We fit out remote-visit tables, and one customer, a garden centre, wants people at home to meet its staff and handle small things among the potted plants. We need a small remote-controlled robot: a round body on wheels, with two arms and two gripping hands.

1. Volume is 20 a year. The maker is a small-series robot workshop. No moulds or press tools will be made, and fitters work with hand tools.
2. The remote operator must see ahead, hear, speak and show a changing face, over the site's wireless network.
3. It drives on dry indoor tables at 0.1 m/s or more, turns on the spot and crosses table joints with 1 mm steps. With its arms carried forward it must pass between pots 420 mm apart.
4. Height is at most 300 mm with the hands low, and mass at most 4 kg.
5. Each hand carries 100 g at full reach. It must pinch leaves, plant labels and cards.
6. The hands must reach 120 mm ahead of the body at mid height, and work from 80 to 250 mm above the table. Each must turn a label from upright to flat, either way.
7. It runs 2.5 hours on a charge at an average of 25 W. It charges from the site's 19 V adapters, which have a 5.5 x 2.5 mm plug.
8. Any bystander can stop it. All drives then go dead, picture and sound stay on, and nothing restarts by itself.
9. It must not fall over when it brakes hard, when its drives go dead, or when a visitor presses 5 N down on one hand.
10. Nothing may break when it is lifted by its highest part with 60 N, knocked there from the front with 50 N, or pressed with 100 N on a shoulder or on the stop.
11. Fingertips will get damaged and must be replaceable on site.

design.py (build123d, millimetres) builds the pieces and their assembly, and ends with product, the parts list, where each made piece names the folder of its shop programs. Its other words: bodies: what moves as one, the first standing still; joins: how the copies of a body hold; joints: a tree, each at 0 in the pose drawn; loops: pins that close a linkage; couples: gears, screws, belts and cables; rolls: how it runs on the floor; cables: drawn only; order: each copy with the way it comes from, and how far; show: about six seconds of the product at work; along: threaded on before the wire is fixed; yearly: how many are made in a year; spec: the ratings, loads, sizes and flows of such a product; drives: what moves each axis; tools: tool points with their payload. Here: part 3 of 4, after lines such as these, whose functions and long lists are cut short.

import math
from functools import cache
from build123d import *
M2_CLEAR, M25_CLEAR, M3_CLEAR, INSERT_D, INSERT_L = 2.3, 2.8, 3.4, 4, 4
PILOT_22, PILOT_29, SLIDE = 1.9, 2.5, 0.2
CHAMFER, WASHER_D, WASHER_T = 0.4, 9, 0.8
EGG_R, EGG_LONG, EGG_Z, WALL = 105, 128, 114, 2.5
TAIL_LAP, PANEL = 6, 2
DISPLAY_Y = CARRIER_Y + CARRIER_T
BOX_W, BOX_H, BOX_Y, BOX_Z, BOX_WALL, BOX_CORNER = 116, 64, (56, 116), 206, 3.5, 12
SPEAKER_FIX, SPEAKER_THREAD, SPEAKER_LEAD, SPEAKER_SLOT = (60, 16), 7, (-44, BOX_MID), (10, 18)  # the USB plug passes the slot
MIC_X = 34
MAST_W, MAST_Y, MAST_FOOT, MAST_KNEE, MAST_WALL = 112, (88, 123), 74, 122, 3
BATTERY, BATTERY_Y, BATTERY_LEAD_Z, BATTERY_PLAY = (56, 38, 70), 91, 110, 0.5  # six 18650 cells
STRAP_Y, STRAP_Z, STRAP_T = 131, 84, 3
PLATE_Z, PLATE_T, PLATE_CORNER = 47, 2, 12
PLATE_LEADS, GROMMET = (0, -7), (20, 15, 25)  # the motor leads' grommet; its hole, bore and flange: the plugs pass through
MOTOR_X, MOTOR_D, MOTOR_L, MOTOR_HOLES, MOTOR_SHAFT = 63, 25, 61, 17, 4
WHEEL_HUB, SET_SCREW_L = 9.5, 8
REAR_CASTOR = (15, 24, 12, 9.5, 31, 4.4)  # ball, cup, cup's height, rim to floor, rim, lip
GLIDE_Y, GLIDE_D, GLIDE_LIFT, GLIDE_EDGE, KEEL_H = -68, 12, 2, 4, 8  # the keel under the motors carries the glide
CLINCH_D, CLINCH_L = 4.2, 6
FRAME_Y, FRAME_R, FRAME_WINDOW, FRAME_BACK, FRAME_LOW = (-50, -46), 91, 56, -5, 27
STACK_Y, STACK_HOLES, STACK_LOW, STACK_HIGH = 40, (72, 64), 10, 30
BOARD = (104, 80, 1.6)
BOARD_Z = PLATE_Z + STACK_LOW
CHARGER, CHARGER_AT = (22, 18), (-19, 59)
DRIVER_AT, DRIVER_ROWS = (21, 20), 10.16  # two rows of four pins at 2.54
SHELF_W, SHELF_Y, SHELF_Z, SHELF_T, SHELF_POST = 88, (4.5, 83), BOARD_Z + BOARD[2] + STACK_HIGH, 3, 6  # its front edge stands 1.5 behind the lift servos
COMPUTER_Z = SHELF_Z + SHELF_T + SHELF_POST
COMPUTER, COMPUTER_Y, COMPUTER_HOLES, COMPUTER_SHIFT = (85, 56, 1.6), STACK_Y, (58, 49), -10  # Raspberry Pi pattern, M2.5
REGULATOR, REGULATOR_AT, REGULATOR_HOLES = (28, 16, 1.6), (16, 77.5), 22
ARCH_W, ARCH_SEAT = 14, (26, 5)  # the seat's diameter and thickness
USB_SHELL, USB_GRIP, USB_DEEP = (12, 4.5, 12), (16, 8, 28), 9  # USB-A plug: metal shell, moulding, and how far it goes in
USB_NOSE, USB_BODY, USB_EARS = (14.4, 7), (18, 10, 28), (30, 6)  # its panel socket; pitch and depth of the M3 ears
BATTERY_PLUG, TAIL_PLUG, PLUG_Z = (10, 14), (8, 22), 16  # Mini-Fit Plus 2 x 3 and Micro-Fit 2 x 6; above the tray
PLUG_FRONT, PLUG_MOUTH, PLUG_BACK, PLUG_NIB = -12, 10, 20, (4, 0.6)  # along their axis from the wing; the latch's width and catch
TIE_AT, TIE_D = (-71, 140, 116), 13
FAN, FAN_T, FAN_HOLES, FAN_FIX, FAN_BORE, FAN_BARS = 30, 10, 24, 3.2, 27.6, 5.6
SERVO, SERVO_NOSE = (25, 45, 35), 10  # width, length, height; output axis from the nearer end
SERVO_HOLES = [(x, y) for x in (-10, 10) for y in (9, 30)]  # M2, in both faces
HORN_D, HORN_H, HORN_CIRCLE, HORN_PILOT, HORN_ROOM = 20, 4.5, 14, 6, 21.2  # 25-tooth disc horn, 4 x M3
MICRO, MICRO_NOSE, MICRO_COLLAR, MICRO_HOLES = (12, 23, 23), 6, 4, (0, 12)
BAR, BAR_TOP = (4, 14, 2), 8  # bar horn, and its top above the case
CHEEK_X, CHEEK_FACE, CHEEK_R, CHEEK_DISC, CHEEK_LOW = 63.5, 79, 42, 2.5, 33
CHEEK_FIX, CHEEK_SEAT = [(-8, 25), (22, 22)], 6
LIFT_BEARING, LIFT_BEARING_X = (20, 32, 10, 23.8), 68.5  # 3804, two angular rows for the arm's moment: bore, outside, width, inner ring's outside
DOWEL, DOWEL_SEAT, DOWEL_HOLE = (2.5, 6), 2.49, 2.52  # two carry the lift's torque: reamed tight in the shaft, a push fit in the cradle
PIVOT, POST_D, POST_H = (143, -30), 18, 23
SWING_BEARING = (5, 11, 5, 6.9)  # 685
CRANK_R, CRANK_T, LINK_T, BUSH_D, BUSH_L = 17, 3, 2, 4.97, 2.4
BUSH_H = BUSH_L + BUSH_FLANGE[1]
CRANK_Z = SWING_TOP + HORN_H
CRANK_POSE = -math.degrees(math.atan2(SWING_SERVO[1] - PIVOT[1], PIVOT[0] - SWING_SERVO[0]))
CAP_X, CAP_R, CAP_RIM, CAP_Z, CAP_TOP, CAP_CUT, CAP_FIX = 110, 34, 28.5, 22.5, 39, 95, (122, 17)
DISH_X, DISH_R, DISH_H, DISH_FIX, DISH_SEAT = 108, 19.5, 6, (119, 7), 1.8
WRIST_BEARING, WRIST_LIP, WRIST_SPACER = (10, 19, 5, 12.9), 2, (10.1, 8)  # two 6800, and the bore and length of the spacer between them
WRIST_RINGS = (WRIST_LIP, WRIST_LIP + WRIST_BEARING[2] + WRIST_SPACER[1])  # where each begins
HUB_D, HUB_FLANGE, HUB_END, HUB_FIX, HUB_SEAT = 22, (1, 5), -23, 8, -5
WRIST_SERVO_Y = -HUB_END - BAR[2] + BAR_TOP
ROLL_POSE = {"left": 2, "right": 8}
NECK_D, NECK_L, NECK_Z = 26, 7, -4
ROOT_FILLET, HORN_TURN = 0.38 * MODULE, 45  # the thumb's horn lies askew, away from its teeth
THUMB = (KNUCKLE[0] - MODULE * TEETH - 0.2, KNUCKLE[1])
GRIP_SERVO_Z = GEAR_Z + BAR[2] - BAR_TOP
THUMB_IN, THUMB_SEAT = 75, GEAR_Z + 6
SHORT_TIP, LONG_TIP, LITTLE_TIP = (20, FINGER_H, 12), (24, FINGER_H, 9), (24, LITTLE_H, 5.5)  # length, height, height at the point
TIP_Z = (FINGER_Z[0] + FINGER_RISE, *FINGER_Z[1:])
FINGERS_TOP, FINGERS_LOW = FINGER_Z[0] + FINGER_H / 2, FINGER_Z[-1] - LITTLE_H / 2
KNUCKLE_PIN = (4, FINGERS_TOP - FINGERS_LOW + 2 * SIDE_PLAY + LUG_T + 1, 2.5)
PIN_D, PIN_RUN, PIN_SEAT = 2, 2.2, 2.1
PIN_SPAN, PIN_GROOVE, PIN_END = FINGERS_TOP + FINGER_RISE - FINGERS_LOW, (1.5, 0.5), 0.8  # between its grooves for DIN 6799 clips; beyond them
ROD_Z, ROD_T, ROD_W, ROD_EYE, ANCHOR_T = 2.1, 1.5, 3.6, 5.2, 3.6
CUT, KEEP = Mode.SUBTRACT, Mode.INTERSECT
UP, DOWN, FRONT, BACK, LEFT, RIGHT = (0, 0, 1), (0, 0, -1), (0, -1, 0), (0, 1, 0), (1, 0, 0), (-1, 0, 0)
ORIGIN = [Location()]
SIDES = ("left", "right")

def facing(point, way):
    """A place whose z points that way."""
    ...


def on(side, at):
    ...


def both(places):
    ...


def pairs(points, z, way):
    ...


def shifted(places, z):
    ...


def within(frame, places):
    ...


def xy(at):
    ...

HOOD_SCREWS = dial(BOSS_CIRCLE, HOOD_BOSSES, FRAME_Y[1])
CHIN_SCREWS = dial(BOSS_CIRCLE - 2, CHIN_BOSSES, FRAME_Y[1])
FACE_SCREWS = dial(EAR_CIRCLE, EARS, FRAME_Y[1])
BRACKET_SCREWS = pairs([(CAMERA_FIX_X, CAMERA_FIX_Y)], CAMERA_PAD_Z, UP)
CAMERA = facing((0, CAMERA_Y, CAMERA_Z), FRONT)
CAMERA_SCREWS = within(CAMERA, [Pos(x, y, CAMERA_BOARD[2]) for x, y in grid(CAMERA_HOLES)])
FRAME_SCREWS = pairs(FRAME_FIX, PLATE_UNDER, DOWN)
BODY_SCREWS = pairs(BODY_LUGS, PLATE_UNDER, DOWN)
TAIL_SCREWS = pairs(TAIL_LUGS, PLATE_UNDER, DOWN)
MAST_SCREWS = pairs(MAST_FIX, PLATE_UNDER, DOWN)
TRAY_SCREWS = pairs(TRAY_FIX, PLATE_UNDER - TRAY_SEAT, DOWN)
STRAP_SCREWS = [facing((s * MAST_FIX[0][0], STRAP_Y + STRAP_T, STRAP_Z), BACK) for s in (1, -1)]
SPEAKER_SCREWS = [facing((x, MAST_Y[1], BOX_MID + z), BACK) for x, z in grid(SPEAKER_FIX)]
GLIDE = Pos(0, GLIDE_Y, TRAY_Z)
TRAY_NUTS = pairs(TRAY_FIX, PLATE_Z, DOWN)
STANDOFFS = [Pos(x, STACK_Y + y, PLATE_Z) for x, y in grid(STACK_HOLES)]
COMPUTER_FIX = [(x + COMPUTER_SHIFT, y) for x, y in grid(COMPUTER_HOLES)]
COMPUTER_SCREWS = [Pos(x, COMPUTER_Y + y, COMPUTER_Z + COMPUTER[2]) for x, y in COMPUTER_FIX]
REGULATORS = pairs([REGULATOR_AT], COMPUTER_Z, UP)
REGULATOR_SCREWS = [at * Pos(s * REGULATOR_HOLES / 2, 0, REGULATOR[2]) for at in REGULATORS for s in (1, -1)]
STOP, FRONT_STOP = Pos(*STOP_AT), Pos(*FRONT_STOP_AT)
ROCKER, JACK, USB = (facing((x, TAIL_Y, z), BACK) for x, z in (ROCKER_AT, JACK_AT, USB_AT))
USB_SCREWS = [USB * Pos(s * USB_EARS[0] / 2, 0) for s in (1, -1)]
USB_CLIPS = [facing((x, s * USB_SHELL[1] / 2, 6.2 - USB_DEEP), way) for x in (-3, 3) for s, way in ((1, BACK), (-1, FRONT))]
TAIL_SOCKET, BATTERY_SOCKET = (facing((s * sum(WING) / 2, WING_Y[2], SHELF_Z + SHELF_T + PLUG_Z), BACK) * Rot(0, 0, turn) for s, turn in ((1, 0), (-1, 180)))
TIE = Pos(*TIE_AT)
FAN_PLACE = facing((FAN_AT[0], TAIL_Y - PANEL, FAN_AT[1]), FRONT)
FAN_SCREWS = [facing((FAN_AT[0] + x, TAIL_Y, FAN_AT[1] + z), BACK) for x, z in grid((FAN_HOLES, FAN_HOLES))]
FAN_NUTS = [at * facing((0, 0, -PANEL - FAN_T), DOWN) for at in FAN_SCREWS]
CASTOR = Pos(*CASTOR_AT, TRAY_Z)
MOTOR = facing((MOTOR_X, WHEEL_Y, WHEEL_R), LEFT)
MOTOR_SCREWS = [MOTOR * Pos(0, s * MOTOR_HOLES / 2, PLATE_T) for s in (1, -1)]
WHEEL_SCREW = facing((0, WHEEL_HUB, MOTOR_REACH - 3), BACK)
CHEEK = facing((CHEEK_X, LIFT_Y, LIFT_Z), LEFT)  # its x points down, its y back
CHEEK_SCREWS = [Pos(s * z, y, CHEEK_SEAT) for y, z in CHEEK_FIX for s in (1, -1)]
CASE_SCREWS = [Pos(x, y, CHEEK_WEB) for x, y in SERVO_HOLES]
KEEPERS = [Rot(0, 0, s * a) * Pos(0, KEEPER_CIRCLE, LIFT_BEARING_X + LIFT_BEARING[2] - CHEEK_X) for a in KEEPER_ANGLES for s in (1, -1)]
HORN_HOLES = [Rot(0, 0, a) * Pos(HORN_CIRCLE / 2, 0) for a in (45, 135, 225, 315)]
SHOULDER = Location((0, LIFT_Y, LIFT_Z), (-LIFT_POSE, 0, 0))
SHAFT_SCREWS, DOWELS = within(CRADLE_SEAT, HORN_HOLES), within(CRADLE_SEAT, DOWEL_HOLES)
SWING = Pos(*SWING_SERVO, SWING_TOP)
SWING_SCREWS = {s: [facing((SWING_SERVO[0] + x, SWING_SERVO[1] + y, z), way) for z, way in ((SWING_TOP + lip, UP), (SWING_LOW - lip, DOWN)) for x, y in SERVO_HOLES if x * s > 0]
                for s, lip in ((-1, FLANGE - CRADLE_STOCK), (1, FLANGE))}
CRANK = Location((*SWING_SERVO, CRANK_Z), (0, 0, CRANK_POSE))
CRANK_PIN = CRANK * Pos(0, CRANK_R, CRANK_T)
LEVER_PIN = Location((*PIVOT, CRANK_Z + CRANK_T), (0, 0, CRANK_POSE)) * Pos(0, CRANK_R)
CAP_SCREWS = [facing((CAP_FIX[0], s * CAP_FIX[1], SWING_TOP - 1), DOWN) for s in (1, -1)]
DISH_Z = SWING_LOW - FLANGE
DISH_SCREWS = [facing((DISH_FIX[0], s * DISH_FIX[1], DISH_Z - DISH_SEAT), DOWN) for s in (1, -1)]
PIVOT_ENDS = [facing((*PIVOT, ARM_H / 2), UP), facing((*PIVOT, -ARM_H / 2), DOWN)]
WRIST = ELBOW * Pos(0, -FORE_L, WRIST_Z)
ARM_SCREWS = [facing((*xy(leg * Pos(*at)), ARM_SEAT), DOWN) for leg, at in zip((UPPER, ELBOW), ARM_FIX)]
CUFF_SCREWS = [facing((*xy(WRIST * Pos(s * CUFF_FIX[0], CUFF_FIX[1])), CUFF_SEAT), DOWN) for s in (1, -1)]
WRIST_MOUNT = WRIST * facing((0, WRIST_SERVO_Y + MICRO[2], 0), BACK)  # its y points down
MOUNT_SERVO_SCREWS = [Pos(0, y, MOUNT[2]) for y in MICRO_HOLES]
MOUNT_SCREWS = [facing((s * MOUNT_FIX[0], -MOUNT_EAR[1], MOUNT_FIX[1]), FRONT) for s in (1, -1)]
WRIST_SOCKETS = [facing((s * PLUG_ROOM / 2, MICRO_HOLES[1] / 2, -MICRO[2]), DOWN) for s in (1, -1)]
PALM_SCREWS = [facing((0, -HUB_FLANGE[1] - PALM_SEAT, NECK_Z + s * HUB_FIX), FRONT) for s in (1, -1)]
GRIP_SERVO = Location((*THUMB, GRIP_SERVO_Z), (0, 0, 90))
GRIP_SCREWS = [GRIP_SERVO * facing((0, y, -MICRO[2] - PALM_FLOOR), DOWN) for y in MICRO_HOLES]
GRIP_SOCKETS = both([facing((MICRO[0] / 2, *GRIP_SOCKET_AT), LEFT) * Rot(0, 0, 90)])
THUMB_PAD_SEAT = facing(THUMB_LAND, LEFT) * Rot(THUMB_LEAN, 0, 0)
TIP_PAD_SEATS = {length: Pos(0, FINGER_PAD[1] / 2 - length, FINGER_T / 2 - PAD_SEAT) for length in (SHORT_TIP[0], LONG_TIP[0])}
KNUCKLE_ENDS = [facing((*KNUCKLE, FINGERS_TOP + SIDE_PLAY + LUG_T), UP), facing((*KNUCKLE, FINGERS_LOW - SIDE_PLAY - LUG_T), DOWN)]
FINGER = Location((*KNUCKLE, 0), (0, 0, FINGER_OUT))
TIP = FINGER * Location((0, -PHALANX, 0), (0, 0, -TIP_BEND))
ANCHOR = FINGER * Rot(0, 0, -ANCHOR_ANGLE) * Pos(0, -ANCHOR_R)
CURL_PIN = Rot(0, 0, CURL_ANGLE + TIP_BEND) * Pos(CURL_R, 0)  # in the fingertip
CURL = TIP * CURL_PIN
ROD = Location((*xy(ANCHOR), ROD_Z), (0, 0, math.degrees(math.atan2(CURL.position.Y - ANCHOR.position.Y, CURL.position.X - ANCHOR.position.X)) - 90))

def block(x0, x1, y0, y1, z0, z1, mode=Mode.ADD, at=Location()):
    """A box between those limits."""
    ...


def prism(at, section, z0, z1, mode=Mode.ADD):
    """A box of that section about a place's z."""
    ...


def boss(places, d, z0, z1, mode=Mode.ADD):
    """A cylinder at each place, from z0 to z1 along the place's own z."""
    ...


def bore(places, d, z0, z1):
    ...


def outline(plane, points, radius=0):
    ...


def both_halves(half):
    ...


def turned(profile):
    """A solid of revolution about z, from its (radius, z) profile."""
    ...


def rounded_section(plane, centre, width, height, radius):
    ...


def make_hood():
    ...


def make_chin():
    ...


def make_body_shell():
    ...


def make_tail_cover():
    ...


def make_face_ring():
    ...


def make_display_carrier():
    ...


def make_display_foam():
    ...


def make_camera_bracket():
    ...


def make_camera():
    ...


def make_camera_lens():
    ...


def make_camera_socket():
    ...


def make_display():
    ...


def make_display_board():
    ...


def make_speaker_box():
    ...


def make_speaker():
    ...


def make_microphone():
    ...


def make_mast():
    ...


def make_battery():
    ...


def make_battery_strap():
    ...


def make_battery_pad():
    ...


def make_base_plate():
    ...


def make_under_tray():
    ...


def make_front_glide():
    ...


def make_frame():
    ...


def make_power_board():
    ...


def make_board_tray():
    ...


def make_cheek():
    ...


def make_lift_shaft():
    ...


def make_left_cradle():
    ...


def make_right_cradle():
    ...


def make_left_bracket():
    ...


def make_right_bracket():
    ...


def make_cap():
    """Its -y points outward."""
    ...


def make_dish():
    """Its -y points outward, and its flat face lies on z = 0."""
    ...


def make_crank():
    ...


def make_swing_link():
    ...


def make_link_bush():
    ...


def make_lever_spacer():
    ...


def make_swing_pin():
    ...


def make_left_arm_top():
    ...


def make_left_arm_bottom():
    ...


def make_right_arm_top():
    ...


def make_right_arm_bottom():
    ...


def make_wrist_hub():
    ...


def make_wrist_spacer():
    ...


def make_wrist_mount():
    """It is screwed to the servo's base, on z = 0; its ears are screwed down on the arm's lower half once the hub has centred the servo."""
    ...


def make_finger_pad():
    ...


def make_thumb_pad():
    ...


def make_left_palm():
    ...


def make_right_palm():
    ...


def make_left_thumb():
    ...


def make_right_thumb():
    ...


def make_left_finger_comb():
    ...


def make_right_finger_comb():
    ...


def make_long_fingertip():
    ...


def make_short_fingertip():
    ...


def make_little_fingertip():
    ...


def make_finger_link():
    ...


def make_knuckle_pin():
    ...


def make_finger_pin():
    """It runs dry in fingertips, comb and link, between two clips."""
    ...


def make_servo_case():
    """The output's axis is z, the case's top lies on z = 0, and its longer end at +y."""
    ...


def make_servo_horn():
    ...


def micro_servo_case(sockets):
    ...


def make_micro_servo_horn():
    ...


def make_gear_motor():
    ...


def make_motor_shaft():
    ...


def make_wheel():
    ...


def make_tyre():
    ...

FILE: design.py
def castor_cup(size):
    ball, d, high, out, rim, lip = size
    with BuildPart() as cup:
        add(turned([(0, -lip), (ball / 2 + 0.7, -lip), (d / 2 + 0.5, -2), (rim / 2, -2), (rim / 2, 0), (d / 2, 0), (d / 2, high - 2), (d / 2 - 2, high), (0, high)]))
        with Locations((0, 0, ball / 2 - out)):
            Sphere(ball / 2 + 0.1, mode=CUT)
    return cup.part


def castor_ball(size):
    with BuildPart() as ball:
        with Locations((0, 0, size[0] / 2 - size[3])):
            Sphere(size[0] / 2)
    return ball.part


def make_computer():
    with BuildPart() as board:
        with BuildSketch():
            RectangleRounded(*COMPUTER[:2], 3)
            with Locations(*COMPUTER_FIX):
                Circle(1.35, mode=CUT)
        extrude(amount=COMPUTER[2])
        block(-35, 15, 22, 27, 0, 10)  # pin header
        block(-21, -6, -4, 11, 0, 9)  # processor under its heat sink
        for x in (-31, -16.5, -3):  # supply and video sockets
            block(x - 4, x + 4, -29, -21.5, 0, COMPUTER[2] + 3.2)
    return board.part


def make_computer_ports():
    with BuildPart() as ports:
        for y, wide, high in ((-19, 14, 16), (-1, 14, 16), (17.5, 16, 13.5)):
            block(26, 44, y - wide / 2, y + wide / 2, COMPUTER[2], COMPUTER[2] + high)
            block(34, 44, y - 6, y + 6, 4, high - 1, CUT)
        block(26, 32, -20, 20, COMPUTER[2], COMPUTER[2] + 1)
    return ports.part


def make_regulator():
    with BuildPart() as board:
        with BuildSketch():
            RectangleRounded(*REGULATOR[:2], 1)
            with GridLocations(REGULATOR_HOLES, 0, 2, 1):
                Circle(1.2, mode=CUT)
        extrude(amount=REGULATOR[2])
        block(-7, 1, -4, 4, 0, 7)
        boss([Pos(4.5, -3.5), Pos(4.5, 3.5)], 6, 0, 8)
    return board.part


def make_wheel_driver():
    with BuildPart() as driver:
        for x in (-DRIVER_ROWS / 2, DRIVER_ROWS / 2):
            block(x - 1.25, x + 1.25, -5.1, 5.1, 0, 2.5)
        block(-6.5, 6.5, -6.5, 6.5, 2.5, 3.7)
        block(-2, 2, -2.5, 2.5, 3.7, 5.2)
    return driver.part


def make_fan_frame():
    with BuildPart() as frame:
        with BuildSketch():
            RectangleRounded(FAN, FAN, 3)
            Circle(FAN_BORE / 2, mode=CUT)
            with GridLocations(FAN_HOLES, FAN_HOLES, 2, 2):
                Circle(FAN_FIX / 2, mode=CUT)
        extrude(amount=FAN_T)
        boss(ORIGIN, 16, 0, 1.8)
        for a in (0, 120, 240):
            block(-1, 1, 0, FAN / 2 - 0.5, 0, 1.8, at=Rot(0, 0, a))
        boss(ORIGIN, 3, 0, 7)
    return frame.part


def make_fan_rotor():
    with BuildPart() as rotor:
        boss(ORIGIN, 16, 2.2, FAN_T - 0.5)
        for k in range(7):
            block(7, 12.8, -3.6, 3.6, -0.4, 0.4, at=Rot(0, 0, k * 360 / 7) * Location((0, 0, 5.8), (45, 0, 0)))
        bore(ORIGIN, 3.1, 0, 7)
    return rotor.part


def make_stop_body():
    with BuildPart() as body:
        add(turned([(0, -28), (7.5, -28), (7.5, -9.5), (8, -9.5), (8, 0), (10, 0), (10, 4), (9, 5), (6.7, 5), (6.7, 0), (0, 0)]))
        for x in (-4.4, 4.4):
            block(x - 1.4, x + 1.4, -0.25, 0.25, -34, -28)
    return body.part


def make_stop_head():
    with BuildPart() as head:
        add(turned([(0, 4.2), (6.55, 4.2), (6.55, 13), (15, 13), (15, 27), (0, 27)]))
        fillet(head.edges().filter_by(GeomType.CIRCLE).group_by(Axis.Z)[-1], 7)
    return head.part


def panel_nut(thread, flats, high):
    with BuildPart() as nut:
        with BuildSketch(Plane.XY.offset(-PANEL)):
            RegularPolygon(flats / 2, 6, major_radius=False)
            Circle(thread / 2, mode=CUT)
        extrude(amount=-high)
    return nut.part


def make_rocker_body():
    with BuildPart() as body:
        add(turned([(0, -14), (9.85, -14), (9.85, 0), (11.5, 0), (11.5, 1), (10.5, 2), (0, 2)]))
        extrude(outline(Plane.XZ, both_halves([(9.6, -13), (10.6, -2.9), (10, -PANEL)])), 2, both=True)  # sprung wings
        Sphere(8.5, mode=CUT)
        for y in (-3.5, 3.5):
            block(-2.4, 2.4, y - 0.4, y + 0.4, -22, -14)
    return body.part


def make_rocker():
    with BuildPart() as rocker:
        Sphere(8.3)
        block(-9, 9, -9, 9, -4, 3, KEEP, Rot(10, 0, 0))
    return rocker.part


def make_charging_socket():
    with BuildPart() as socket:
        add(turned([(0, -14), (6, -14), (6, 0), (6.9, 0), (6.9, 2), (3.15, 2), (3.15, -8), (1.2, -8), (1.2, 1), (0, 1)]))
        for y in (-4, 0):
            block(-1.1, 1.1, y - 0.2, y + 0.2, -18.5, -14)
    return socket.part


def make_grommet():
    hole, inside, rim = (d / 2 for d in GROMMET)
    return turned([(inside, 2), (inside, -PLATE_T - 2), (rim - 0.6, -PLATE_T - 2), (rim, -PLATE_T), (hole, -PLATE_T), (hole, 0), (rim, 0), (rim - 0.6, 2)])


def make_usb_socket():
    w, h, _ = USB_SHELL
    with BuildPart() as socket:
        with BuildSketch(Plane.XY.offset(-PANEL)):
            SlotCenterToCenter(USB_EARS[0], USB_BODY[1] - 1)
            with GridLocations(USB_EARS[0], 0, 2, 1):
                Circle(1.5, mode=CUT)
        extrude(amount=-USB_EARS[1])
        prism(Location(), USB_BODY, -PANEL, -PANEL - USB_BODY[2])
        prism(Location(), USB_NOSE, 0, -PANEL)
        prism(Location(), (w + SLIDE, h + SLIDE), 0, -USB_DEEP, CUT)
        for at in USB_CLIPS:
            prism(at, (2.1, 1.6), 0.5, -0.4)
    return socket.part


def make_usb_plug():
    out = USB_SHELL[2] - USB_DEEP
    with BuildPart() as plug:
        extrude(rounded_section(Plane.XY.offset(out), (0, 0), *USB_GRIP[:2], 2), USB_GRIP[2])
        prism(Location(), USB_SHELL, -USB_DEEP, out)
        for at in USB_CLIPS:
            prism(at, (2.5, 2), 0, -0.6, CUT)
    return plug.part


def panel_socket(section):
    """It snaps into its hole from the wires' side; its nib for the plug's latch lies toward +x."""
    (w, h), (wide, nib) = section, PLUG_NIB
    with BuildPart() as socket:
        prism(Location(), section, PLUG_FRONT, PLUG_MOUTH)
        prism(Location(), (w, h + 3), -PANEL, -PANEL - 1.5)
        extrude(outline(Plane.YZ, both_halves([(h / 2 + 0.7, 0), (h / 2, 6)])), wide / 2, both=True)  # sprung wings
        extrude(outline(Plane.XZ, [(0, PLUG_MOUTH - 4), (w / 2 + nib, PLUG_MOUTH - 4), (w / 2, PLUG_MOUTH - 1)]), wide / 2, both=True)
        prism(Location(), (w - 2, h - 2), 1, PLUG_MOUTH, CUT)
    return socket.part


def latching_plug(section):
    (w, h), (wide, nib) = section, PLUG_NIB
    hook, arm, catch = w / 2 + 0.1, w / 2 + nib + 0.1, PLUG_MOUTH - 4.1
    with BuildPart() as plug:
        prism(Location(), section, PLUG_MOUTH, PLUG_BACK)
        prism(Location(), (w - 2 - SLIDE, h - 2 - SLIDE), 1.5, PLUG_MOUTH)
        latch = [(0, PLUG_BACK), (0, PLUG_BACK - 2), (arm, PLUG_BACK - 2), (arm, catch), (hook, catch), (arm, catch - 2.5), (arm + 1, catch - 2.5), (arm + 1, PLUG_BACK)]
        extrude(outline(Plane.XZ, latch), wide / 2, both=True)
    return plug.part


def make_charger():
    with BuildPart() as charger:
        for x in (-DRIVER_ROWS / 2, DRIVER_ROWS / 2):
            block(x - 1.25, x + 1.25, -5.1, 5.1, 0, 2.5)
        prism(Location(), CHARGER, 2.5, 3.7)
        block(-9, -2, -3.5, 3.5, 3.7, 7.7)  # choke
        block(1, 6, -2.5, 2.5, 3.7, 5.2)
    return charger.part


def make_cable_tie():
    with BuildPart() as tie:
        boss(ORIGIN, TIE_D + 2.2, -1.8, 1.8)
        block(-TIE_D / 2 - 4, -TIE_D / 2, -2.5, 2.5, -2.4, 2.4)
        bore(ORIGIN, TIE_D, -3, 3)
    return tie.part


# ================================================================ standard parts
def screw(d, length, head, high, key, top=None):
    """A socket screw: a cap head, or with top a button head."""
    crown = [(head / 2, 0.15 * high), (0.45 * head, 0.45 * high), (top / 2, high)] if top else [(head / 2, high - 0.2), (head / 2 - 0.2, high)]
    with BuildPart() as part:
        add(turned([(0, -length), (0.38 * d, -length), (d / 2, 0.12 * d - length), (d / 2, 0), (head / 2, 0), *crown, (0, high)]))
        with BuildSketch(Plane.XY.offset(high)):
            RegularPolygon(key / 2, 6, major_radius=False)
        extrude(amount=-0.55 * high, mode=CUT)
    return part.part


@cache
def m2(length):
    return screw(2, length, 3.8, 2, 1.5)  # ISO 4762


@cache
def m25(length):
    return screw(2.5, length, 4.7, 1.4, 1.5, 2.1)  # ISO 7380


@cache
def m3(length):
    return screw(3, length, 5.7, 1.65, 2, 2.6)  # ISO 7380


@cache
def tapping(d, length):
    head, high = 1.9 * d, 0.83 * d
    with BuildPart() as part:
        add(turned([(0, -length), (0.1 * d, -length), (d / 2, 0.8 * d - length), (d / 2, 0), (head / 2, 0), (head / 2, 0.58 * high), (head / 3, high), (0, high)]))
        for a in (0, 90):
            block(-d / 2, d / 2, -0.12 * d, 0.12 * d, high / 2, high, CUT, Rot(0, 0, a))
    return part.part


@cache
def sleeve(hole, outside, z0, z1):
    return turned([(hole / 2, z0), (outside / 2, z0), (outside / 2, z1), (hole / 2, z1)])


def inner_ring(size):
    return sleeve(size[0], size[3], 0, size[2])

def outer_ring(size):
    return sleeve(size[3] + 0.4, size[1], 0, size[2])


def make_insert():
    return sleeve(3, INSERT_D, -INSERT_L, 0)


def make_washer():
    return sleeve(3.2, WASHER_D, 0, WASHER_T)


def make_pin_clip():
    with BuildPart() as clip:  # DIN 6799 1.5, open toward +y
        add(sleeve(PIN_GROOVE[0], 4, 0, 0.4))
        block(-0.64, 0.64, 0, 2, 0, 0.4, CUT)
    return clip.part


def make_nut():
    with BuildPart() as nut:  # ISO 4032 M3
        with BuildSketch():
            RegularPolygon(2.75, 6, major_radius=False)
            Circle(1.5, mode=CUT)
        extrude(amount=2.4)
    return nut.part


def make_set_screw():
    with BuildPart() as part:
        add(turned([(0, -SET_SCREW_L), (1.15, -SET_SCREW_L), (1.5, 0.36 - SET_SCREW_L), (1.5, 0), (0, 0)]))
        with BuildSketch():
            RegularPolygon(0.75, 6, major_radius=False)
        extrude(amount=-1.5, mode=CUT)
    return part.part


def dowel(d, length):
    r, c = d / 2, d / 10  # ISO 2338
    return turned([(0, 0), (r - c, 0), (r, c), (r, length - c), (r - c, length), (0, length)])


def make_long_standoff():
    with BuildPart() as part:
        with BuildSketch():
            RegularPolygon(2.75, 6, major_radius=False, rotation=30)
        extrude(amount=STACK_HIGH)
        boss(ORIGIN, 3, 0, -6)
        bore(ORIGIN, 3, STACK_HIGH, STACK_HIGH - 6)
    return part.part


# ================================================================ every copy: its body and its place
HAND = {side: SHOULDER * WRIST * Rot(0, ROLL_POSE[side], 0) * Pos(0, 0, -NECK_Z) for side in SIDES}
SCREEN = facing((0, DISPLAY_Y, EGG_Z), FRONT)
COMPUTER_PLACE = Pos(0, COMPUTER_Y, COMPUTER_Z)
LIFT_SEAT = facing((LIFT_BEARING_X, 0, 0), LEFT)
SWING_SEATS = [facing((*PIVOT, s * (POST_H / 2 - SWING_BEARING[2])), way) for s, way in ((1, UP), (-1, DOWN))]
LINK = Location((*xy(CRANK_PIN), CRANK_Z + CRANK_T + 0.2), (0, 0, -90 + CRANK_POSE))
NECK, HUB = Pos(0, 0, NECK_Z), Rot(90, 0, 0)
WRIST_SEATS = [HUB * Pos(0, 0, -y - WRIST_BEARING[2]) for y in WRIST_RINGS]
WRIST_SERVO = Pos(0, WRIST_SERVO_Y, 0) * HUB
THUMB_PLACE = Location((*THUMB, 0), (0, 0, -THUMB_IN))
TIPS = [TIP * Location((0, 0, z), (0, -90, 0)) for z in TIP_Z]
FINGER_PINS = shifted([TIP, CURL], FINGERS_LOW + PIN_SPAN / 2)
TIP_PADS = [at * TIP_PAD_SEATS[size[0]] for at, size in zip(TIPS, (SHORT_TIP, LONG_TIP, LONG_TIP))]


TRUNK = {
    "frame": {
        **{name: ORIGIN for name in ("Base plate", "Under tray", "Frame", "Hood", "Chin", "Body shell", "Tail cover", "Face ring", "Display carrier", "Camera bracket", "Mast", "Speaker box", "Speaker", "Board tray")},
        "Display": [SCREEN],
        "Display board": [SCREEN],
        "Display foam": [facing((0, FRAME_Y[0], EGG_Z), FRONT)],
        "Camera": [CAMERA],
        "Camera lens": [CAMERA],
        "Camera socket": [CAMERA],
        "Microphone": [Pos(MIC_X, BOX_Y[0], BOX_Z)],
        "Battery": [Pos(0, BATTERY_Y + BATTERY[1] / 2, PLATE_Z)],
        "Battery pad": [facing((0, STRAP_Y, STRAP_Z), FRONT)],
        "Battery strap": [facing((0, STRAP_Y, STRAP_Z), BACK)],
        "Short standoff": shifted(STANDOFFS, -PLATE_T),
        "Tray standoff": TRAY_NUTS,
        "Long standoff": shifted(STANDOFFS, STACK_LOW + BOARD[2]),
        "Power board": [Pos(0, STACK_Y, BOARD_Z)],
        "Wheel driver": pairs([DRIVER_AT], BOARD_Z + BOARD[2], UP),
        "Charger": [Pos(*CHARGER_AT, BOARD_Z + BOARD[2])],
        "Battery socket": [BATTERY_SOCKET],
        "Battery plug": [BATTERY_SOCKET],
        "Tail socket": [TAIL_SOCKET],
        "Tail plug": [TAIL_SOCKET],
        "Computer": [COMPUTER_PLACE],
        "Computer ports": [COMPUTER_PLACE],
        "Servo regulator": REGULATORS[:1],
        "Computer regulator": REGULATORS[1:],
        "Front glide": [GLIDE],
        "Glide screw": shifted([GLIDE], KEEL_H),
        "Stop button body": [STOP],
        "Stop button nut": [STOP],
        "Front stop body": [FRONT_STOP],
        "Front stop nut": shifted([FRONT_STOP], PANEL - ARCH_SEAT[1]),
        "Main switch body": [ROCKER],
        "Charging socket": [JACK],
        "Socket nut": [JACK],
        "USB socket": [USB],
        "USB socket screw": USB_SCREWS,
        "Speaker plug": [USB],
        "Plate grommet": [Pos(*PLATE_LEADS, PLATE_Z)],
        "Cable tie": [TIE],
        "Fan frame": [FAN_PLACE],
        "Frame insert": shifted(FRAME_SCREWS, -PLATE_T),
        "Cheek insert": both(within(CHEEK, shifted(CHEEK_SCREWS, -CHEEK_SEAT))),
        "Hood insert": shifted(HOOD_SCREWS, FRAME_Y[0] - FRAME_Y[1]),
        "Chin insert": shifted(CHIN_SCREWS, FRAME_Y[0] - FRAME_Y[1]),
        "Body insert": shifted(BODY_SCREWS, -PLATE_T),
        "Tail insert": shifted(TAIL_SCREWS, -PLATE_T),
        "Mast insert": shifted(MAST_SCREWS, -PLATE_T),
        "Strap insert": shifted(STRAP_SCREWS, -STRAP_T),
        "Frame screw": FRAME_SCREWS,
        "Hood screw": HOOD_SCREWS,
        "Chin screw": CHIN_SCREWS,
        "Face screw": FACE_SCREWS,
        "Camera screw": CAMERA_SCREWS,
        "Camera bracket screw": BRACKET_SCREWS,
        "Body screw": BODY_SCREWS,
        "Tail screw": TAIL_SCREWS,
        "Mast screw": MAST_SCREWS,
        "Strap screw": STRAP_SCREWS,
        "Speaker screw": SPEAKER_SCREWS,
        "Tray screw": TRAY_SCREWS,
        "Stack screw": shifted(STANDOFFS, SHELF_Z + SHELF_T - PLATE_Z),
        "Computer screw": COMPUTER_SCREWS,
        "Regulator screw": REGULATOR_SCREWS,
        "Fan screw": FAN_SCREWS,
        "Fan nut": FAN_NUTS,
    },
    "fan": {"Fan rotor": [FAN_PLACE]},
    "stop button": {"Stop button head": [STOP]},
    "front stop": {"Front stop head": [FRONT_STOP]},
    "main switch": {"Main switch rocker": [ROCKER]},
}


def limb(side):
    """What the robot has on each side, at its places on that side."""
    own, hand = side.title(), HAND[side]
    bodies = {
        "frame": (Location(), {
            "Rear castor cup": [CASTOR],
            "Wheel motor": [MOTOR],
            "Motor screw": MOTOR_SCREWS,
            "Cheek": [CHEEK],
            "Cheek screw": within(CHEEK, CHEEK_SCREWS),
            "Lift servo": [CHEEK],
            "Lift servo screw": within(CHEEK, CASE_SCREWS),
            "Lift bearing outer ring": [SHOULDER * LIFT_SEAT],
            "Keeper washer": within(CHEEK, KEEPERS),
            "Keeper screw": within(CHEEK, shifted(KEEPERS, WASHER_T)),
        }),
        f"{side} castor": (CASTOR, {"Rear castor ball": ORIGIN}),
        f"{side} wheel": (MOTOR, {"Motor shaft": ORIGIN, "Wheel": ORIGIN, "Tyre": ORIGIN, "Wheel set screw": [WHEEL_SCREW]}),
        f"{side} shoulder": (SHOULDER, {
            "Lift horn": [facing((CHEEK_X, 0, 0), LEFT)],
            "Lift shaft": [facing((CHEEK_X + HORN_H, 0, 0), LEFT)],
            "Lift bearing inner ring": [LIFT_SEAT],
            f"{own} cradle": ORIGIN,
            "Cradle dowel": shifted(DOWELS, -DOWEL[1]),
            "Shaft screw": SHAFT_SCREWS,
            "Swing servo": [SWING],
            "Cradle top screw": SWING_SCREWS[-1][:2],
            "Cradle bottom screw": SWING_SCREWS[-1][2:],
            f"{own} bracket": ORIGIN,
            "Bracket top screw": SWING_SCREWS[1][:2],
            "Bracket bottom screw": SWING_SCREWS[1][2:],
            "Upper swing bearing outer ring": SWING_SEATS[:1],
            "Lower swing bearing outer ring": SWING_SEATS[1:],
            "Cap": [Location((CAP_X, 0, 0), (0, 0, 90))],
            "Cap screw": CAP_SCREWS,
            "Dish": [Location((DISH_X, 0, DISH_Z), (0, 0, 90))],
            "Dish screw": DISH_SCREWS,
        }),
        f"{side} crank": (SHOULDER, {
            "Swing horn": [CRANK * Pos(0, 0, -HORN_H)],
            "Crank": [CRANK],
            "Crank screw": within(CRANK, shifted(HORN_HOLES, CRANK_T)),
            "Crank bush": [CRANK_PIN],
            "Crank pin screw": shifted([CRANK_PIN], BUSH_H),
        }),
        f"{side} swing link": (SHOULDER, {"Swing link": [LINK]}),
        f"{side} arm": (SHOULDER, {
            f"{own} arm top": ORIGIN,
            f"{own} arm bottom": ORIGIN,
            "Upper swing bearing inner ring": SWING_SEATS[:1],
            "Lower swing bearing inner ring": SWING_SEATS[1:],
            "Swing pin": [Pos(*PIVOT)],
            "Upper pivot washer": PIVOT_ENDS[:1],
            "Lower pivot washer": PIVOT_ENDS[1:],
            "Upper pivot screw": shifted(PIVOT_ENDS[:1], WASHER_T),
            "Lower pivot screw": shifted(PIVOT_ENDS[1:], WASHER_T),
            "Lever insert": shifted([LEVER_PIN], -CRANK_T),
            "Lever spacer": shifted([LEVER_PIN], -CRANK_T),
            "Lever bush": [LEVER_PIN],
            "Lever pin screw": shifted([LEVER_PIN], BUSH_H),
            "Arm screw": ARM_SCREWS,
            "Cuff screw": CUFF_SCREWS,
            "Wrist servo": [WRIST * WRIST_SERVO * Rot(0, 0, 180)],
            "Wrist mount": [WRIST_MOUNT],
            "Wrist servo screw": within(WRIST_MOUNT, MOUNT_SERVO_SCREWS),
            "Wrist mount screw": within(WRIST_MOUNT, MOUNT_SCREWS),
            "Wrist bearing outer ring": within(WRIST, WRIST_SEATS[:1]),
            "Rear wrist bearing outer ring": within(WRIST, WRIST_SEATS[1:]),
        }),
        f"{side} hand": (hand, {
            "Wrist horn": [NECK * WRIST_SERVO],
            "Wrist hub": [NECK * HUB],
            "Hub screw": shifted([NECK * HUB], HUB_SEAT),
            "Wrist bearing inner ring": within(NECK, WRIST_SEATS[:1]),
            "Wrist spacer": shifted([NECK * HUB], -WRIST_RINGS[1]),
            "Rear wrist bearing inner ring": within(NECK, WRIST_SEATS[1:]),
            f"{own} palm": ORIGIN,
            "Palm screw": PALM_SCREWS,
            "Grip servo": [GRIP_SERVO],
            "Grip servo screw": GRIP_SCREWS,
            "Link pin": [ANCHOR * Pos(0, 0, ROD_Z - ANCHOR_T)],
            "Knuckle pin": shifted(KNUCKLE_ENDS[:1], -KNUCKLE_PIN[1] / 2),
            "Knuckle washer": KNUCKLE_ENDS[:1],
            "Upper knuckle screw": shifted(KNUCKLE_ENDS[:1], WASHER_T),
            "Lower knuckle screw": KNUCKLE_ENDS[1:],
        }),
        f"{side} thumb": (hand * THUMB_PLACE, {"Grip horn": [Location((0, 0, GRIP_SERVO_Z), (0, 0, HORN_TURN))], f"{own} thumb": ORIGIN, "Thumb pad": [THUMB_PAD_SEAT], "Thumb screw": [Pos(0, 0, THUMB_SEAT)]}),
        f"{side} fingers": (hand, {f"{own} finger comb": [FINGER]}),
        f"{side} fingertips": (hand, {
            "Short fingertip": TIPS[:1],
            "Long fingertip": TIPS[1:3],
            "Little fingertip": TIPS[3:],
            "Short finger pad": TIP_PADS[:1],
            "Long finger pad": TIP_PADS[1:],
            "Finger pin": FINGER_PINS,
            "Upper pin clip": [TIP * Pos(*xy(at), FINGERS_LOW + PIN_SPAN + 0.1) for at in (Location(), CURL_PIN)],
            "Lower pin clip": [TIP * Pos(*xy(at), FINGERS_LOW - PIN_GROOVE[1]) for at in (Location(), CURL_PIN)],
        }),
        f"{side} finger link": (hand, {"Finger link": [ROD]}),
    }
    return {body: {name: [on(side, frame * at) for at in places] for name, places in pieces.items()} for body, (frame, pieces) in bodies.items()}


AT, BODIES, COPIES = {}, {}, {}  # places by piece; copies by body; copies and their places by piece and side
for side, table in ((None, TRUNK), *((side, limb(side)) for side in SIDES)):
    for body, pieces in table.items():
        for name, places in pieces.items():
            for at in places:
                AT.setdefault(name, []).append(at)
                BODIES.setdefault(body, []).append(f"{name}-{len(AT[name])}")
                COPIES.setdefault((name, side), {})[BODIES[body][-1]] = at

if __name__ == "__main__":
    assembly = Compound(children=[
        *[at * make_base_plate() for at in AT["Base plate"]],  # Base plate
        *[at * make_under_tray() for at in AT["Under tray"]],  # Under tray
        *[at * make_front_glide() for at in AT["Front glide"]],  # Front glide
        *[at * make_frame() for at in AT["Frame"]],  # Frame
        *[at * make_hood() for at in AT["Hood"]],  # Hood
        *[at * make_chin() for at in AT["Chin"]],  # Chin
        *[at * make_body_shell() for at in AT["Body shell"]],  # Body shell
        *[at * make_tail_cover() for at in AT["Tail cover"]],  # Tail cover
        *[at * make_face_ring() for at in AT["Face ring"]],  # Face ring
        *[at * make_display_carrier() for at in AT["Display carrier"]],  # Display carrier
        *[at * make_display_foam() for at in AT["Display foam"]],  # Display foam
        *[at * make_camera_bracket() for at in AT["Camera bracket"]],  # Camera bracket
        *[at * make_mast() for at in AT["Mast"]],  # Mast
        *[at * make_speaker_box() for at in AT["Speaker box"]],  # Speaker box
        *[at * make_battery_pad() for at in AT["Battery pad"]],  # Battery pad
        *[at * make_battery_strap() for at in AT["Battery strap"]],  # Battery strap
        *[at * make_power_board() for at in AT["Power board"]],  # Power board
        *[at * make_board_tray() for at in AT["Board tray"]],  # Board tray
        *[at * make_cheek() for at in AT["Cheek"]],  # Cheek
        *[at * make_lift_shaft() for at in AT["Lift shaft"]],  # Lift shaft
        *[at * make_left_cradle() for at in AT["Left cradle"]],  # Left cradle
        *[at * make_right_cradle() for at in AT["Right cradle"]],  # Right cradle
        *[at * make_left_bracket() for at in AT["Left bracket"]],  # Left bracket
        *[at * make_right_bracket() for at in AT["Right bracket"]],  # Right bracket
        *[at * make_cap() for at in AT["Cap"]],  # Cap
        *[at * make_dish() for at in AT["Dish"]],  # Dish
        *[at * make_crank() for at in AT["Crank"]],  # Crank
        *[at * make_swing_link() for at in AT["Swing link"]],  # Swing link
        *[at * make_lever_spacer() for at in AT["Lever spacer"]],  # Lever spacer
        *[at * make_link_bush() for at in AT["Crank bush"]],  # Crank bush
        *[at * make_link_bush() for at in AT["Lever bush"]],  # Lever bush
        *[at * make_swing_pin() for at in AT["Swing pin"]],  # Swing pin
        *[at * make_left_arm_top() for at in AT["Left arm top"]],  # Left arm top
        *[at * make_left_arm_bottom() for at in AT["Left arm bottom"]],  # Left arm bottom
        *[at * make_right_arm_top() for at in AT["Right arm top"]],  # Right arm top
        *[at * make_right_arm_bottom() for at in AT["Right arm bottom"]],  # Right arm bottom
        *[at * make_wrist_hub() for at in AT["Wrist hub"]],  # Wrist hub
        *[at * make_wrist_spacer() for at in AT["Wrist spacer"]],  # Wrist spacer
        *[at * make_wrist_mount() for at in AT["Wrist mount"]],  # Wrist mount
        *[at * make_left_palm() for at in AT["Left palm"]],  # Left palm
        *[at * make_right_palm() for at in AT["Right palm"]],  # Right palm
        *[at * make_left_thumb() for at in AT["Left thumb"]],  # Left thumb
        *[at * make_right_thumb() for at in AT["Right thumb"]],  # Right thumb
        *[at * make_left_finger_comb() for at in AT["Left finger comb"]],  # Left finger comb
        *[at * make_right_finger_comb() for at in AT["Right finger comb"]],  # Right finger comb
        *[at * make_short_fingertip() for at in AT["Short fingertip"]],  # Short fingertip
        *[at * make_long_fingertip() for at in AT["Long fingertip"]],  # Long fingertip
        *[at * make_little_fingertip() for at in AT["Little fingertip"]],  # Little fingertip
        *[at * make_finger_link() for at in AT["Finger link"]],  # Finger link
        *[at * make_knuckle_pin() for at in AT["Knuckle pin"]],  # Knuckle pin
        *[at * make_finger_pin() for at in AT["Finger pin"]],  # Finger pin
        *[at * make_finger_pad() for at in AT["Short finger pad"]],  # Short finger pad
        *[at * make_finger_pad() for at in AT["Long finger pad"]],  # Long finger pad
        *[at * make_thumb_pad() for at in AT["Thumb pad"]],  # Thumb pad
        *[at * make_display() for at in AT["Display"]],  # Display
        *[at * make_display_board() for at in AT["Display board"]],  # Display board
        *[at * make_camera() for at in AT["Camera"]],  # Camera
        *[at * make_camera_lens() for at in AT["Camera lens"]],  # Camera lens
        *[at * make_camera_socket() for at in AT["Camera socket"]],  # Camera socket
        *[at * make_speaker() for at in AT["Speaker"]],  # Speaker
        *[at * make_microphone() for at in AT["Microphone"]],  # Microphone
        *[at * make_battery() for at in AT["Battery"]],  # Battery
        *[at * make_computer() for at in AT["Computer"]],  # Computer
        *[at * make_computer_ports() for at in AT["Computer ports"]],  # Computer ports
        *[at * make_regulator() for at in AT["Computer regulator"]],  # Computer regulator
        *[at * make_regulator() for at in AT["Servo regulator"]],  # Servo regulator
        *[at * make_wheel_driver() for at in AT["Wheel driver"]],  # Wheel driver
        *[at * make_charger() for at in AT["Charger"]],  # Charger
        *[at * make_gear_motor() for at in AT["Wheel motor"]],  # Wheel motor
        *[at * make_motor_shaft() for at in AT["Motor shaft"]],  # Motor shaft
        *[at * make_wheel() for at in AT["Wheel"]],  # Wheel
        *[at * make_tyre() for at in AT["Tyre"]],  # Tyre
        *[at * castor_cup(REAR_CASTOR) for at in AT["Rear castor cup"]],  # Rear castor cup
        *[at * castor_ball(REAR_CASTOR) for at in AT["Rear castor ball"]],  # Rear castor ball
        *[at * make_servo_case() for at in AT["Lift servo"]],  # Lift servo
        *[at * make_servo_case() for at in AT["Swing servo"]],  # Swing servo
        *[at * make_servo_horn() for at in AT["Lift horn"]],  # Lift horn
        *[at * make_servo_horn() for at in AT["Swing horn"]],  # Swing horn
        *[at * micro_servo_case(WRIST_SOCKETS) for at in AT["Wrist servo"]],  # Wrist servo
        *[at * micro_servo_case(GRIP_SOCKETS) for at in AT["Grip servo"]],  # Grip servo
        *[at * make_micro_servo_horn() for at in AT["Wrist horn"]],  # Wrist horn
        *[at * make_micro_servo_horn() for at in AT["Grip horn"]],  # Grip horn
        *[at * make_stop_body() for at in AT["Stop button body"]],  # Stop button body
        *[at * make_stop_head() for at in AT["Stop button head"]],  # Stop button head
        *[at * panel_nut(16, 19, 4) for at in AT["Stop button nut"]],  # Stop button nut
        *[at * make_stop_body() for at in AT["Front stop body"]],  # Front stop body
        *[at * make_stop_head() for at in AT["Front stop head"]],  # Front stop head
        *[at * panel_nut(16, 19, 4) for at in AT["Front stop nut"]],  # Front stop nut
        *[at * make_rocker_body() for at in AT["Main switch body"]],  # Main switch body
        *[at * make_rocker() for at in AT["Main switch rocker"]],  # Main switch rocker
        *[at * make_charging_socket() for at in AT["Charging socket"]],  # Charging socket
        *[at * panel_nut(12, 14, 2) for at in AT["Socket nut"]],  # Socket nut
        *[at * make_usb_socket() for at in AT["USB socket"]],  # USB socket
        *[at * make_usb_plug() for at in AT["Speaker plug"]],  # Speaker plug
        *[at * panel_socket(BATTERY_PLUG) for at in AT["Battery socket"]],  # Battery socket
        *[at * latching_plug(BATTERY_PLUG) for at in AT["Battery plug"]],  # Battery plug
        *[at * panel_socket(TAIL_PLUG) for at in AT["Tail socket"]],  # Tail socket
        *[at * latching_plug(TAIL_PLUG) for at in AT["Tail plug"]],  # Tail plug
        *[at * make_grommet() for at in AT["Plate grommet"]],  # Plate grommet
        *[at * make_cable_tie() for at in AT["Cable tie"]],  # Cable tie
        *[at * make_fan_frame() for at in AT["Fan frame"]],  # Fan frame
        *[at * make_fan_rotor() for at in AT["Fan rotor"]],  # Fan rotor
        *[at * outer_ring(LIFT_BEARING) for at in AT["Lift bearing outer ring"]],  # Lift bearing outer ring
        *[at * inner_ring(LIFT_BEARING) for at in AT["Lift bearing inner ring"]],  # Lift bearing inner ring
        *[at * outer_ring(SWING_BEARING) for at in AT["Upper swing bearing outer ring"]],  # Upper swing bearing outer ring
        *[at * inner_ring(SWING_BEARING) for at in AT["Upper swing bearing inner ring"]],  # Upper swing bearing inner ring
        *[at * outer_ring(SWING_BEARING) for at in AT["Lower swing bearing outer ring"]],  # Lower swing bearing outer ring
        *[at * inner_ring(SWING_BEARING) for at in AT["Lower swing bearing inner ring"]],  # Lower swing bearing inner ring
        *[at * outer_ring(WRIST_BEARING) for at in AT["Wrist bearing outer ring"]],  # Wrist bearing outer ring
        *[at * inner_ring(WRIST_BEARING) for at in AT["Wrist bearing inner ring"]],  # Wrist bearing inner ring
        *[at * outer_ring(WRIST_BEARING) for at in AT["Rear wrist bearing outer ring"]],  # Rear wrist bearing outer ring
        *[at * inner_ring(WRIST_BEARING) for at in AT["Rear wrist bearing inner ring"]],  # Rear wrist bearing inner ring
        *[at * sleeve(3, CLINCH_D, 0, PLATE_T + STACK_LOW) for at in AT["Short standoff"]],  # Short standoff
        *[at * sleeve(3, CLINCH_D, 0, CLINCH_L) for at in AT["Tray standoff"]],  # Tray standoff
        *[at * make_long_standoff() for at in AT["Long standoff"]],  # Long standoff
        *[at * make_washer() for at in AT["Keeper washer"]],  # Keeper washer
        *[at * make_washer() for at in AT["Upper pivot washer"]],  # Upper pivot washer
        *[at * make_washer() for at in AT["Lower pivot washer"]],  # Lower pivot washer
        *[at * sleeve(2.7, 8, 0, WASHER_T) for at in AT["Knuckle washer"]],  # Knuckle washer
        *[at * make_nut() for at in AT["Fan nut"]],  # Fan nut
        *[at * make_set_screw() for at in AT["Wheel set screw"]],  # Wheel set screw
        *[at * dowel(PIN_D, 5) for at in AT["Link pin"]],  # Link pin
        *[at * dowel(*DOWEL) for at in AT["Cradle dowel"]],  # Cradle dowel
        *[at * make_pin_clip() for at in AT["Upper pin clip"]],  # Upper pin clip
        *[at * make_pin_clip() for at in AT["Lower pin clip"]],  # Lower pin clip
        *[at * make_insert() for at in AT["Frame insert"]],  # Frame insert
        *[at * make_insert() for at in AT["Cheek insert"]],  # Cheek insert
        *[at * make_insert() for at in AT["Hood insert"]],  # Hood insert
        *[at * make_insert() for at in AT["Chin insert"]],  # Chin insert
        *[at * make_insert() for at in AT["Body insert"]],  # Body insert
        *[at * make_insert() for at in AT["Tail insert"]],  # Tail insert
        *[at * make_insert() for at in AT["Mast insert"]],  # Mast insert
        *[at * make_insert() for at in AT["Strap insert"]],  # Strap insert
        *[at * make_insert() for at in AT["Lever insert"]],  # Lever insert
        *[at * m2(6) for at in AT["Lift servo screw"]],  # Lift servo screw
        *[at * m2(6) for at in AT["Cradle top screw"]],  # Cradle top screw
        *[at * m2(6) for at in AT["Cradle bottom screw"]],  # Cradle bottom screw
        *[at * m2(6) for at in AT["Bracket top screw"]],  # Bracket top screw
        *[at * m2(6) for at in AT["Bracket bottom screw"]],  # Bracket bottom screw
        *[at * m2(6) for at in AT["Grip servo screw"]],  # Grip servo screw
        *[at * m2(6) for at in AT["Wrist servo screw"]],  # Wrist servo screw
        *[at * m2(8) for at in AT["Palm screw"]],  # Palm screw
        *[at * m2(8) for at in AT["Thumb screw"]],  # Thumb screw
        *[at * m2(20) for at in AT["Hub screw"]],  # Hub screw
        *[at * m25(8) for at in AT["Upper knuckle screw"]],  # Upper knuckle screw
        *[at * m25(6) for at in AT["Lower knuckle screw"]],  # Lower knuckle screw
        *[at * m3(6) for at in AT["Frame screw"]],  # Frame screw
        *[at * m3(6) for at in AT["Body screw"]],  # Body screw
        *[at * m3(6) for at in AT["Tail screw"]],  # Tail screw
        *[at * m3(6) for at in AT["Mast screw"]],  # Mast screw
        *[at * m3(6) for at in AT["Motor screw"]],  # Motor screw
        *[at * m3(6) for at in AT["USB socket screw"]],  # USB socket screw
        *[at * m3(6) for at in AT["Crank screw"]],  # Crank screw
        *[at * m3(6) for at in AT["Crank pin screw"]],  # Crank pin screw
        *[at * m3(8) for at in AT["Hood screw"]],  # Hood screw
        *[at * m3(8) for at in AT["Chin screw"]],  # Chin screw
        *[at * m3(8) for at in AT["Strap screw"]],  # Strap screw
        *[at * m3(8) for at in AT["Tray screw"]],  # Tray screw
        *[at * m3(8) for at in AT["Stack screw"]],  # Stack screw
        *[at * m3(8) for at in AT["Upper pivot screw"]],  # Upper pivot screw
        *[at * m3(8) for at in AT["Lower pivot screw"]],  # Lower pivot screw
        *[at * m3(10) for at in AT["Cheek screw"]],  # Cheek screw
        *[at * m3(10) for at in AT["Lever pin screw"]],  # Lever pin screw
        *[at * m3(16) for at in AT["Speaker screw"]],  # Speaker screw
        *[at * m3(16) for at in AT["Fan screw"]],  # Fan screw
        *[at * m3(20) for at in AT["Shaft screw"]],  # Shaft screw
        *[at * tapping(2.2, 6.5) for at in AT["Camera screw"]],  # Camera screw
        *[at * tapping(2.2, 6.5) for at in AT["Computer screw"]],  # Computer screw
        *[at * tapping(2.2, 6.5) for at in AT["Regulator screw"]],  # Regulator screw
        *[at * tapping(2.2, 6.5) for at in AT["Dish screw"]],  # Dish screw
        *[at * tapping(2.2, 9.5) for at in AT["Camera bracket screw"]],  # Camera bracket screw
        *[at * tapping(2.2, 9.5) for at in AT["Cap screw"]],  # Cap screw
        *[at * tapping(2.2, 9.5) for at in AT["Wrist mount screw"]],  # Wrist mount screw
        *[at * tapping(2.2, 13) for at in AT["Glide screw"]],  # Glide screw
        *[at * tapping(2.2, 16) for at in AT["Cuff screw"]],  # Cuff screw
        *[at * tapping(2.9, 6.5) for at in AT["Keeper screw"]],  # Keeper screw
        *[at * tapping(2.9, 9.5) for at in AT["Arm screw"]],  # Arm screw
        *[at * tapping(2.9, 19) for at in AT["Face screw"]],  # Face screw
    ])


# ================================================================ product
TEAL, WHITE, BLACK = "#35d3bd plastic", "white plastic", "black plastic"
MADE = {
    ("PETG", TEAL): ["Hood", "Chin", "Body shell", "Tail cover", "Speaker box"],
    ("PETG", BLACK): ["Under tray", "Front glide", "Frame", "Display carrier", "Camera bracket", "Mast", "Battery strap", "Board tray", "Cheek", "Wrist mount"],
    ("PETG", WHITE): ["Face ring", "Left bracket", "Right bracket", "Cap", "Dish", "Left arm top", "Left arm bottom", "Right arm top", "Right arm bottom"],
    ("resin", WHITE): ["Left palm", "Right palm", "Left thumb", "Right thumb", "Left finger comb", "Right finger comb", "Short fingertip", "Long fingertip", "Little fingertip"],
    ("brass C260", "brass"): ["Finger link"],
    ("galvanised steel DX51D", "zinc steel"): ["Base plate"],
    ("aluminium 5052-H32", "aluminium"): ["Lever spacer"],
    ("aluminium 5052-H32", "black anodised aluminium"): ["Crank", "Left cradle", "Right cradle"],
    ("aluminium 5052-H32", "white paint"): ["Swing link"],
    ("aluminium 6061-T6", "aluminium"): ["Lift shaft", "Wrist hub", "Wrist spacer"],
    ("stainless steel 303", "stainless steel"): ["Swing pin", "Knuckle pin", "Finger pin"],
    ("rubber NR", "white rubber"): ["Thumb pad"],
    ("foam", "black foam"): ["Display foam", "Battery pad"],
    ("FR4", "green"): ["Power board"],
}

STANDARD = {
    "ISO4762 M2x6": ["Lift servo screw", "Cradle top screw", "Cradle bottom screw", "Bracket top screw", "Bracket bottom screw", "Grip servo screw", "Wrist servo screw"],
    "ISO4762 M2x8": ["Palm screw", "Thumb screw"],
    "ISO4762 M2x20": ["Hub screw"],
    "ISO7380 M2.5x6": ["Lower knuckle screw"],
    "ISO7380 M2.5x8": ["Upper knuckle screw"],
    "ISO7380 M3x6": ["Frame screw", "Body screw", "Tail screw", "Mast screw", "Motor screw", "USB socket screw", "Crank screw", "Crank pin screw"],
    "ISO7380 M3x8": ["Hood screw", "Chin screw", "Strap screw", "Tray screw", "Stack screw", "Upper pivot screw", "Lower pivot screw"],
    "ISO7380 M3x10": ["Cheek screw", "Lever pin screw"],
    "ISO7380 M3x16": ["Speaker screw", "Fan screw"],
    "ISO7380 M3x20": ["Shaft screw"],
    "TAPPING 2.2x6.5": ["Computer screw", "Regulator screw", "Dish screw"],
    "TAPPING 2.2x9.5": ["Camera bracket screw", "Cap screw", "Wrist mount screw"],
    "TAPPING 2.2x13": ["Glide screw"],
    "TAPPING 2.2x16": ["Cuff screw"],
    "TAPPING 2.9x6.5": ["Keeper screw"],
    "TAPPING 2.9x9.5": ["Arm screw"],
    "TAPPING 2.9x19": ["Face screw"],
    "ISO4032 M3": ["Fan nut"],
    "ISO4026 M3x8": ["Wheel set screw"],
    "ISO2338 2x5": ["Link pin"],
    "ISO2338 2.5x6": ["Cradle dowel"],
    "DIN6799 1.5": ["Upper pin clip", "Lower pin clip"],
    "STANDOFF M3x12": ["Short standoff"],
    "STANDOFF M3x6": ["Tray standoff"],
    "INSERT M3x4": [name for name in AT if name.endswith("insert")],
    "BEARING 685": [name for name in AT if "swing bearing" in name],
    "BEARING 6800": [name for name in AT if "wrist bearing" in name.lower()],
}


def point(at):
    return [round(v, 3) for v in at.position]


def way(at, local=UP):
    return [round(v, 5) for v in (at * Pos(*local)).position - at.position]


def tapped(places, d, pitch, z0, z1, male=False):
    return [{"male": male, "d": d, "pitch": pitch, "from": point(at * Pos(0, 0, z0)), "to": point(at * Pos(0, 0, z1))} for at in places]


def bought(name, finish, material, grams, threads=(), **more):
    return {"bought": name, "finish": finish, "material": material, "grams": grams, **({"threads": threads} if threads else {}), **more}


def servo(name, joint):
    holes = [Pos(x, y) for x, y in SERVO_HOLES]
    case = tapped(holes, 2, 0.4, 0, -5.5) + tapped(holes, 2, 0.4, -SERVO[2], 5.5 - SERVO[2])
    return {f"{joint} servo": bought(name, BLACK, "PA6-GF30", 52, case), f"{joint} horn": bought(name, "black anodised aluminium", "aluminium", 3, tapped(HORN_HOLES, 3, 0.5, HORN_H, 0.4))}


def micro_servo(rating, joint, material, grams):
    name = f"micro serial bus servo 23 x 12 x 27, 6 V, {rating}, with bar horn"
    case = tapped([Pos(0, y) for y in MICRO_HOLES], 2, 0.4, -MICRO[2], 4.5 - MICRO[2])
    return {f"{joint} servo": bought(name, BLACK, material, grams, case), f"{joint} horn": bought(name, "steel", "steel", 0.5, tapped(ORIGIN, 2, 0.4, BAR_TOP, BAR_TOP - 5.5))}


LCD = "5 inch round LCD display 1080 x 1080 with HDMI driver board, 5 V 2 W"  # the eyes are drawn on it by the computer
CAM = "wide-angle USB camera module 32 x 28, M12 lens, 5 V 1 W"
PI = "single-board computer 85 x 56 with wireless link, 5 V 8 W"
GEAR_MOTOR = "25 mm gear motor 12 V, 45:1, 150 rpm, 0.5 N m and 1.5 A stall, Hall encoder"
ROBOT_WHEEL = "robot wheel 60 x 12 with rubber tyre, 4 mm bore"
DOUBLE_ROW = "double-row angular contact ball bearing 3804-2RS, 20 x 32 x 10"
BALL_CASTOR = "ball castor 15, press-in 24, steel ball, 50 kg"
STOP_BUTTON = "mushroom-head emergency stop switch, M16 x 1 neck, latching, one break contact 24 V 5 A"
SWITCH = "round rocker switch, hole 20, on-off, 10 A 250 V"
SOCKET = "charging jack for a 5.5 x 2.5 plug, M12 x 1 neck, 24 V 5 A"
COOLING_FAN = "cooling fan 30 x 30 x 10, 12 V 0.1 A"
WASHER = "large or penny washer ISO7093 M3, 9 x 0.8"

PIECES = {
    **{name: {"folder": name.lower().replace(" ", "_"), "material": material, "finish": finish} for (material, finish), names in MADE.items() for name in names},
    **{name: {"folder": "link_bush", "material": "brass C360", "finish": "brass"} for name in ("Crank bush", "Lever bush")},
    **{name: {"folder": "finger_pad", "material": "rubber NR", "finish": "white rubber"} for name in ("Short finger pad", "Long finger pad")},
    **{name: {"bought": part} for part, names in STANDARD.items() for name in names},
    "Camera screw": {"bought": "TAPPING 2.2x6.5", "finish": "blackened steel"},
    **servo("serial bus servo 45 x 25 x 35, 12 V, 2.9 N m and 2.7 A stall, magnetic encoder, with disc horn", "Lift"),
    **servo("serial bus servo 45 x 25 x 35, 12 V, 1.5 N m and 1.4 A stall, magnetic encoder, with disc horn", "Swing"),
    **micro_servo("0.23 N m and 0.7 A stall", "Wrist", "PA6-GF30", 12.5),
    **micro_servo("0.44 N m and 1.2 A stall, metal case, magnetic encoder", "Grip", "aluminium", 20),
    "Lift bearing outer ring": bought(DOUBLE_ROW, "steel", "steel", 16.5),
    "Lift bearing inner ring": bought(DOUBLE_ROW, "steel", "steel", 7.5),
    "Wheel motor": bought(GEAR_MOTOR, "zinc steel", "steel", 105, tapped([Pos(0, s * MOTOR_HOLES / 2) for s in (1, -1)], 3, 0.5, 0, -5)),
    "Motor shaft": bought(GEAR_MOTOR, "steel", "steel", 1.7),
    "Wheel": bought(ROBOT_WHEEL, BLACK, "PA6", 12, tapped([WHEEL_SCREW], 3, 0.5, 0, MOTOR_SHAFT / 2 - WHEEL_HUB)),
    "Tyre": bought(ROBOT_WHEEL, "black rubber", "rubber", 13),
    "Rear castor cup": bought(BALL_CASTOR, "blackened steel", "steel", 35.4),
    "Rear castor ball": bought(BALL_CASTOR, "steel", "steel", 13.8),
    "Display": bought(LCD, "#0a1420 plastic", "glass", 115),
    "Display board": bought(LCD, "green plastic", "FR4", 22),
    "Camera": bought(CAM, BLACK, "FR4", 11),
    "Camera lens": bought(CAM, "clear", "glass", 0.1),
    "Camera socket": bought(CAM, "light grey plastic", "PA6", 0.8),
    "Speaker": bought("USB stereo speaker 106 x 54 x 55 with amplifier and four M3 brass bushes, 5 V 2 x 1.5 W", "#101c22 plastic", "ABS", 180, tapped(SPEAKER_SCREWS, 3, 0.5, BOX_Y[1] - BOX_WALL - MAST_Y[1], BOX_Y[1] - BOX_WALL - MAST_Y[1] - SPEAKER_THREAD)),
    "Microphone": bought("clip-on I2S microphone 8 x 11, 3.3 V", BLACK, "ABS", 2),
    "Battery": bought("lithium-ion battery pack 3S2P 18650, 11.1 V 6000 mAh, 20 A, with protection board and thermistor", "blue plastic", "lithium cells", 310),
    "Computer": bought(PI, "green plastic", "FR4", 34),
    "Computer ports": bought(PI, "steel", "steel", 14),
    "Computer regulator": bought("step-down regulator module 28 x 16, 5 V 5 A", "green plastic", "FR4", 5),
    "Servo regulator": bought("step-down regulator module 28 x 16, 6 V 5 A", "green plastic", "FR4", 5),
    "Wheel driver": bought("H-bridge driver carrier 13 x 13, DRV8871, 45 V 3.6 A", "green plastic", "FR4", 1.2),
    "Charger": bought("3S lithium-ion charger carrier 22 x 18, step-down CC/CV 12.6 V 2 A from 15 to 24 V, with input diode and thermistor input", "green plastic", "FR4", 3.5),
    "Battery socket": bought("panel-mount connector housing with pins, Mini-Fit Plus HCS 2 x 3, keyed, 10 A a contact", WHITE, "PA6", 4.5),
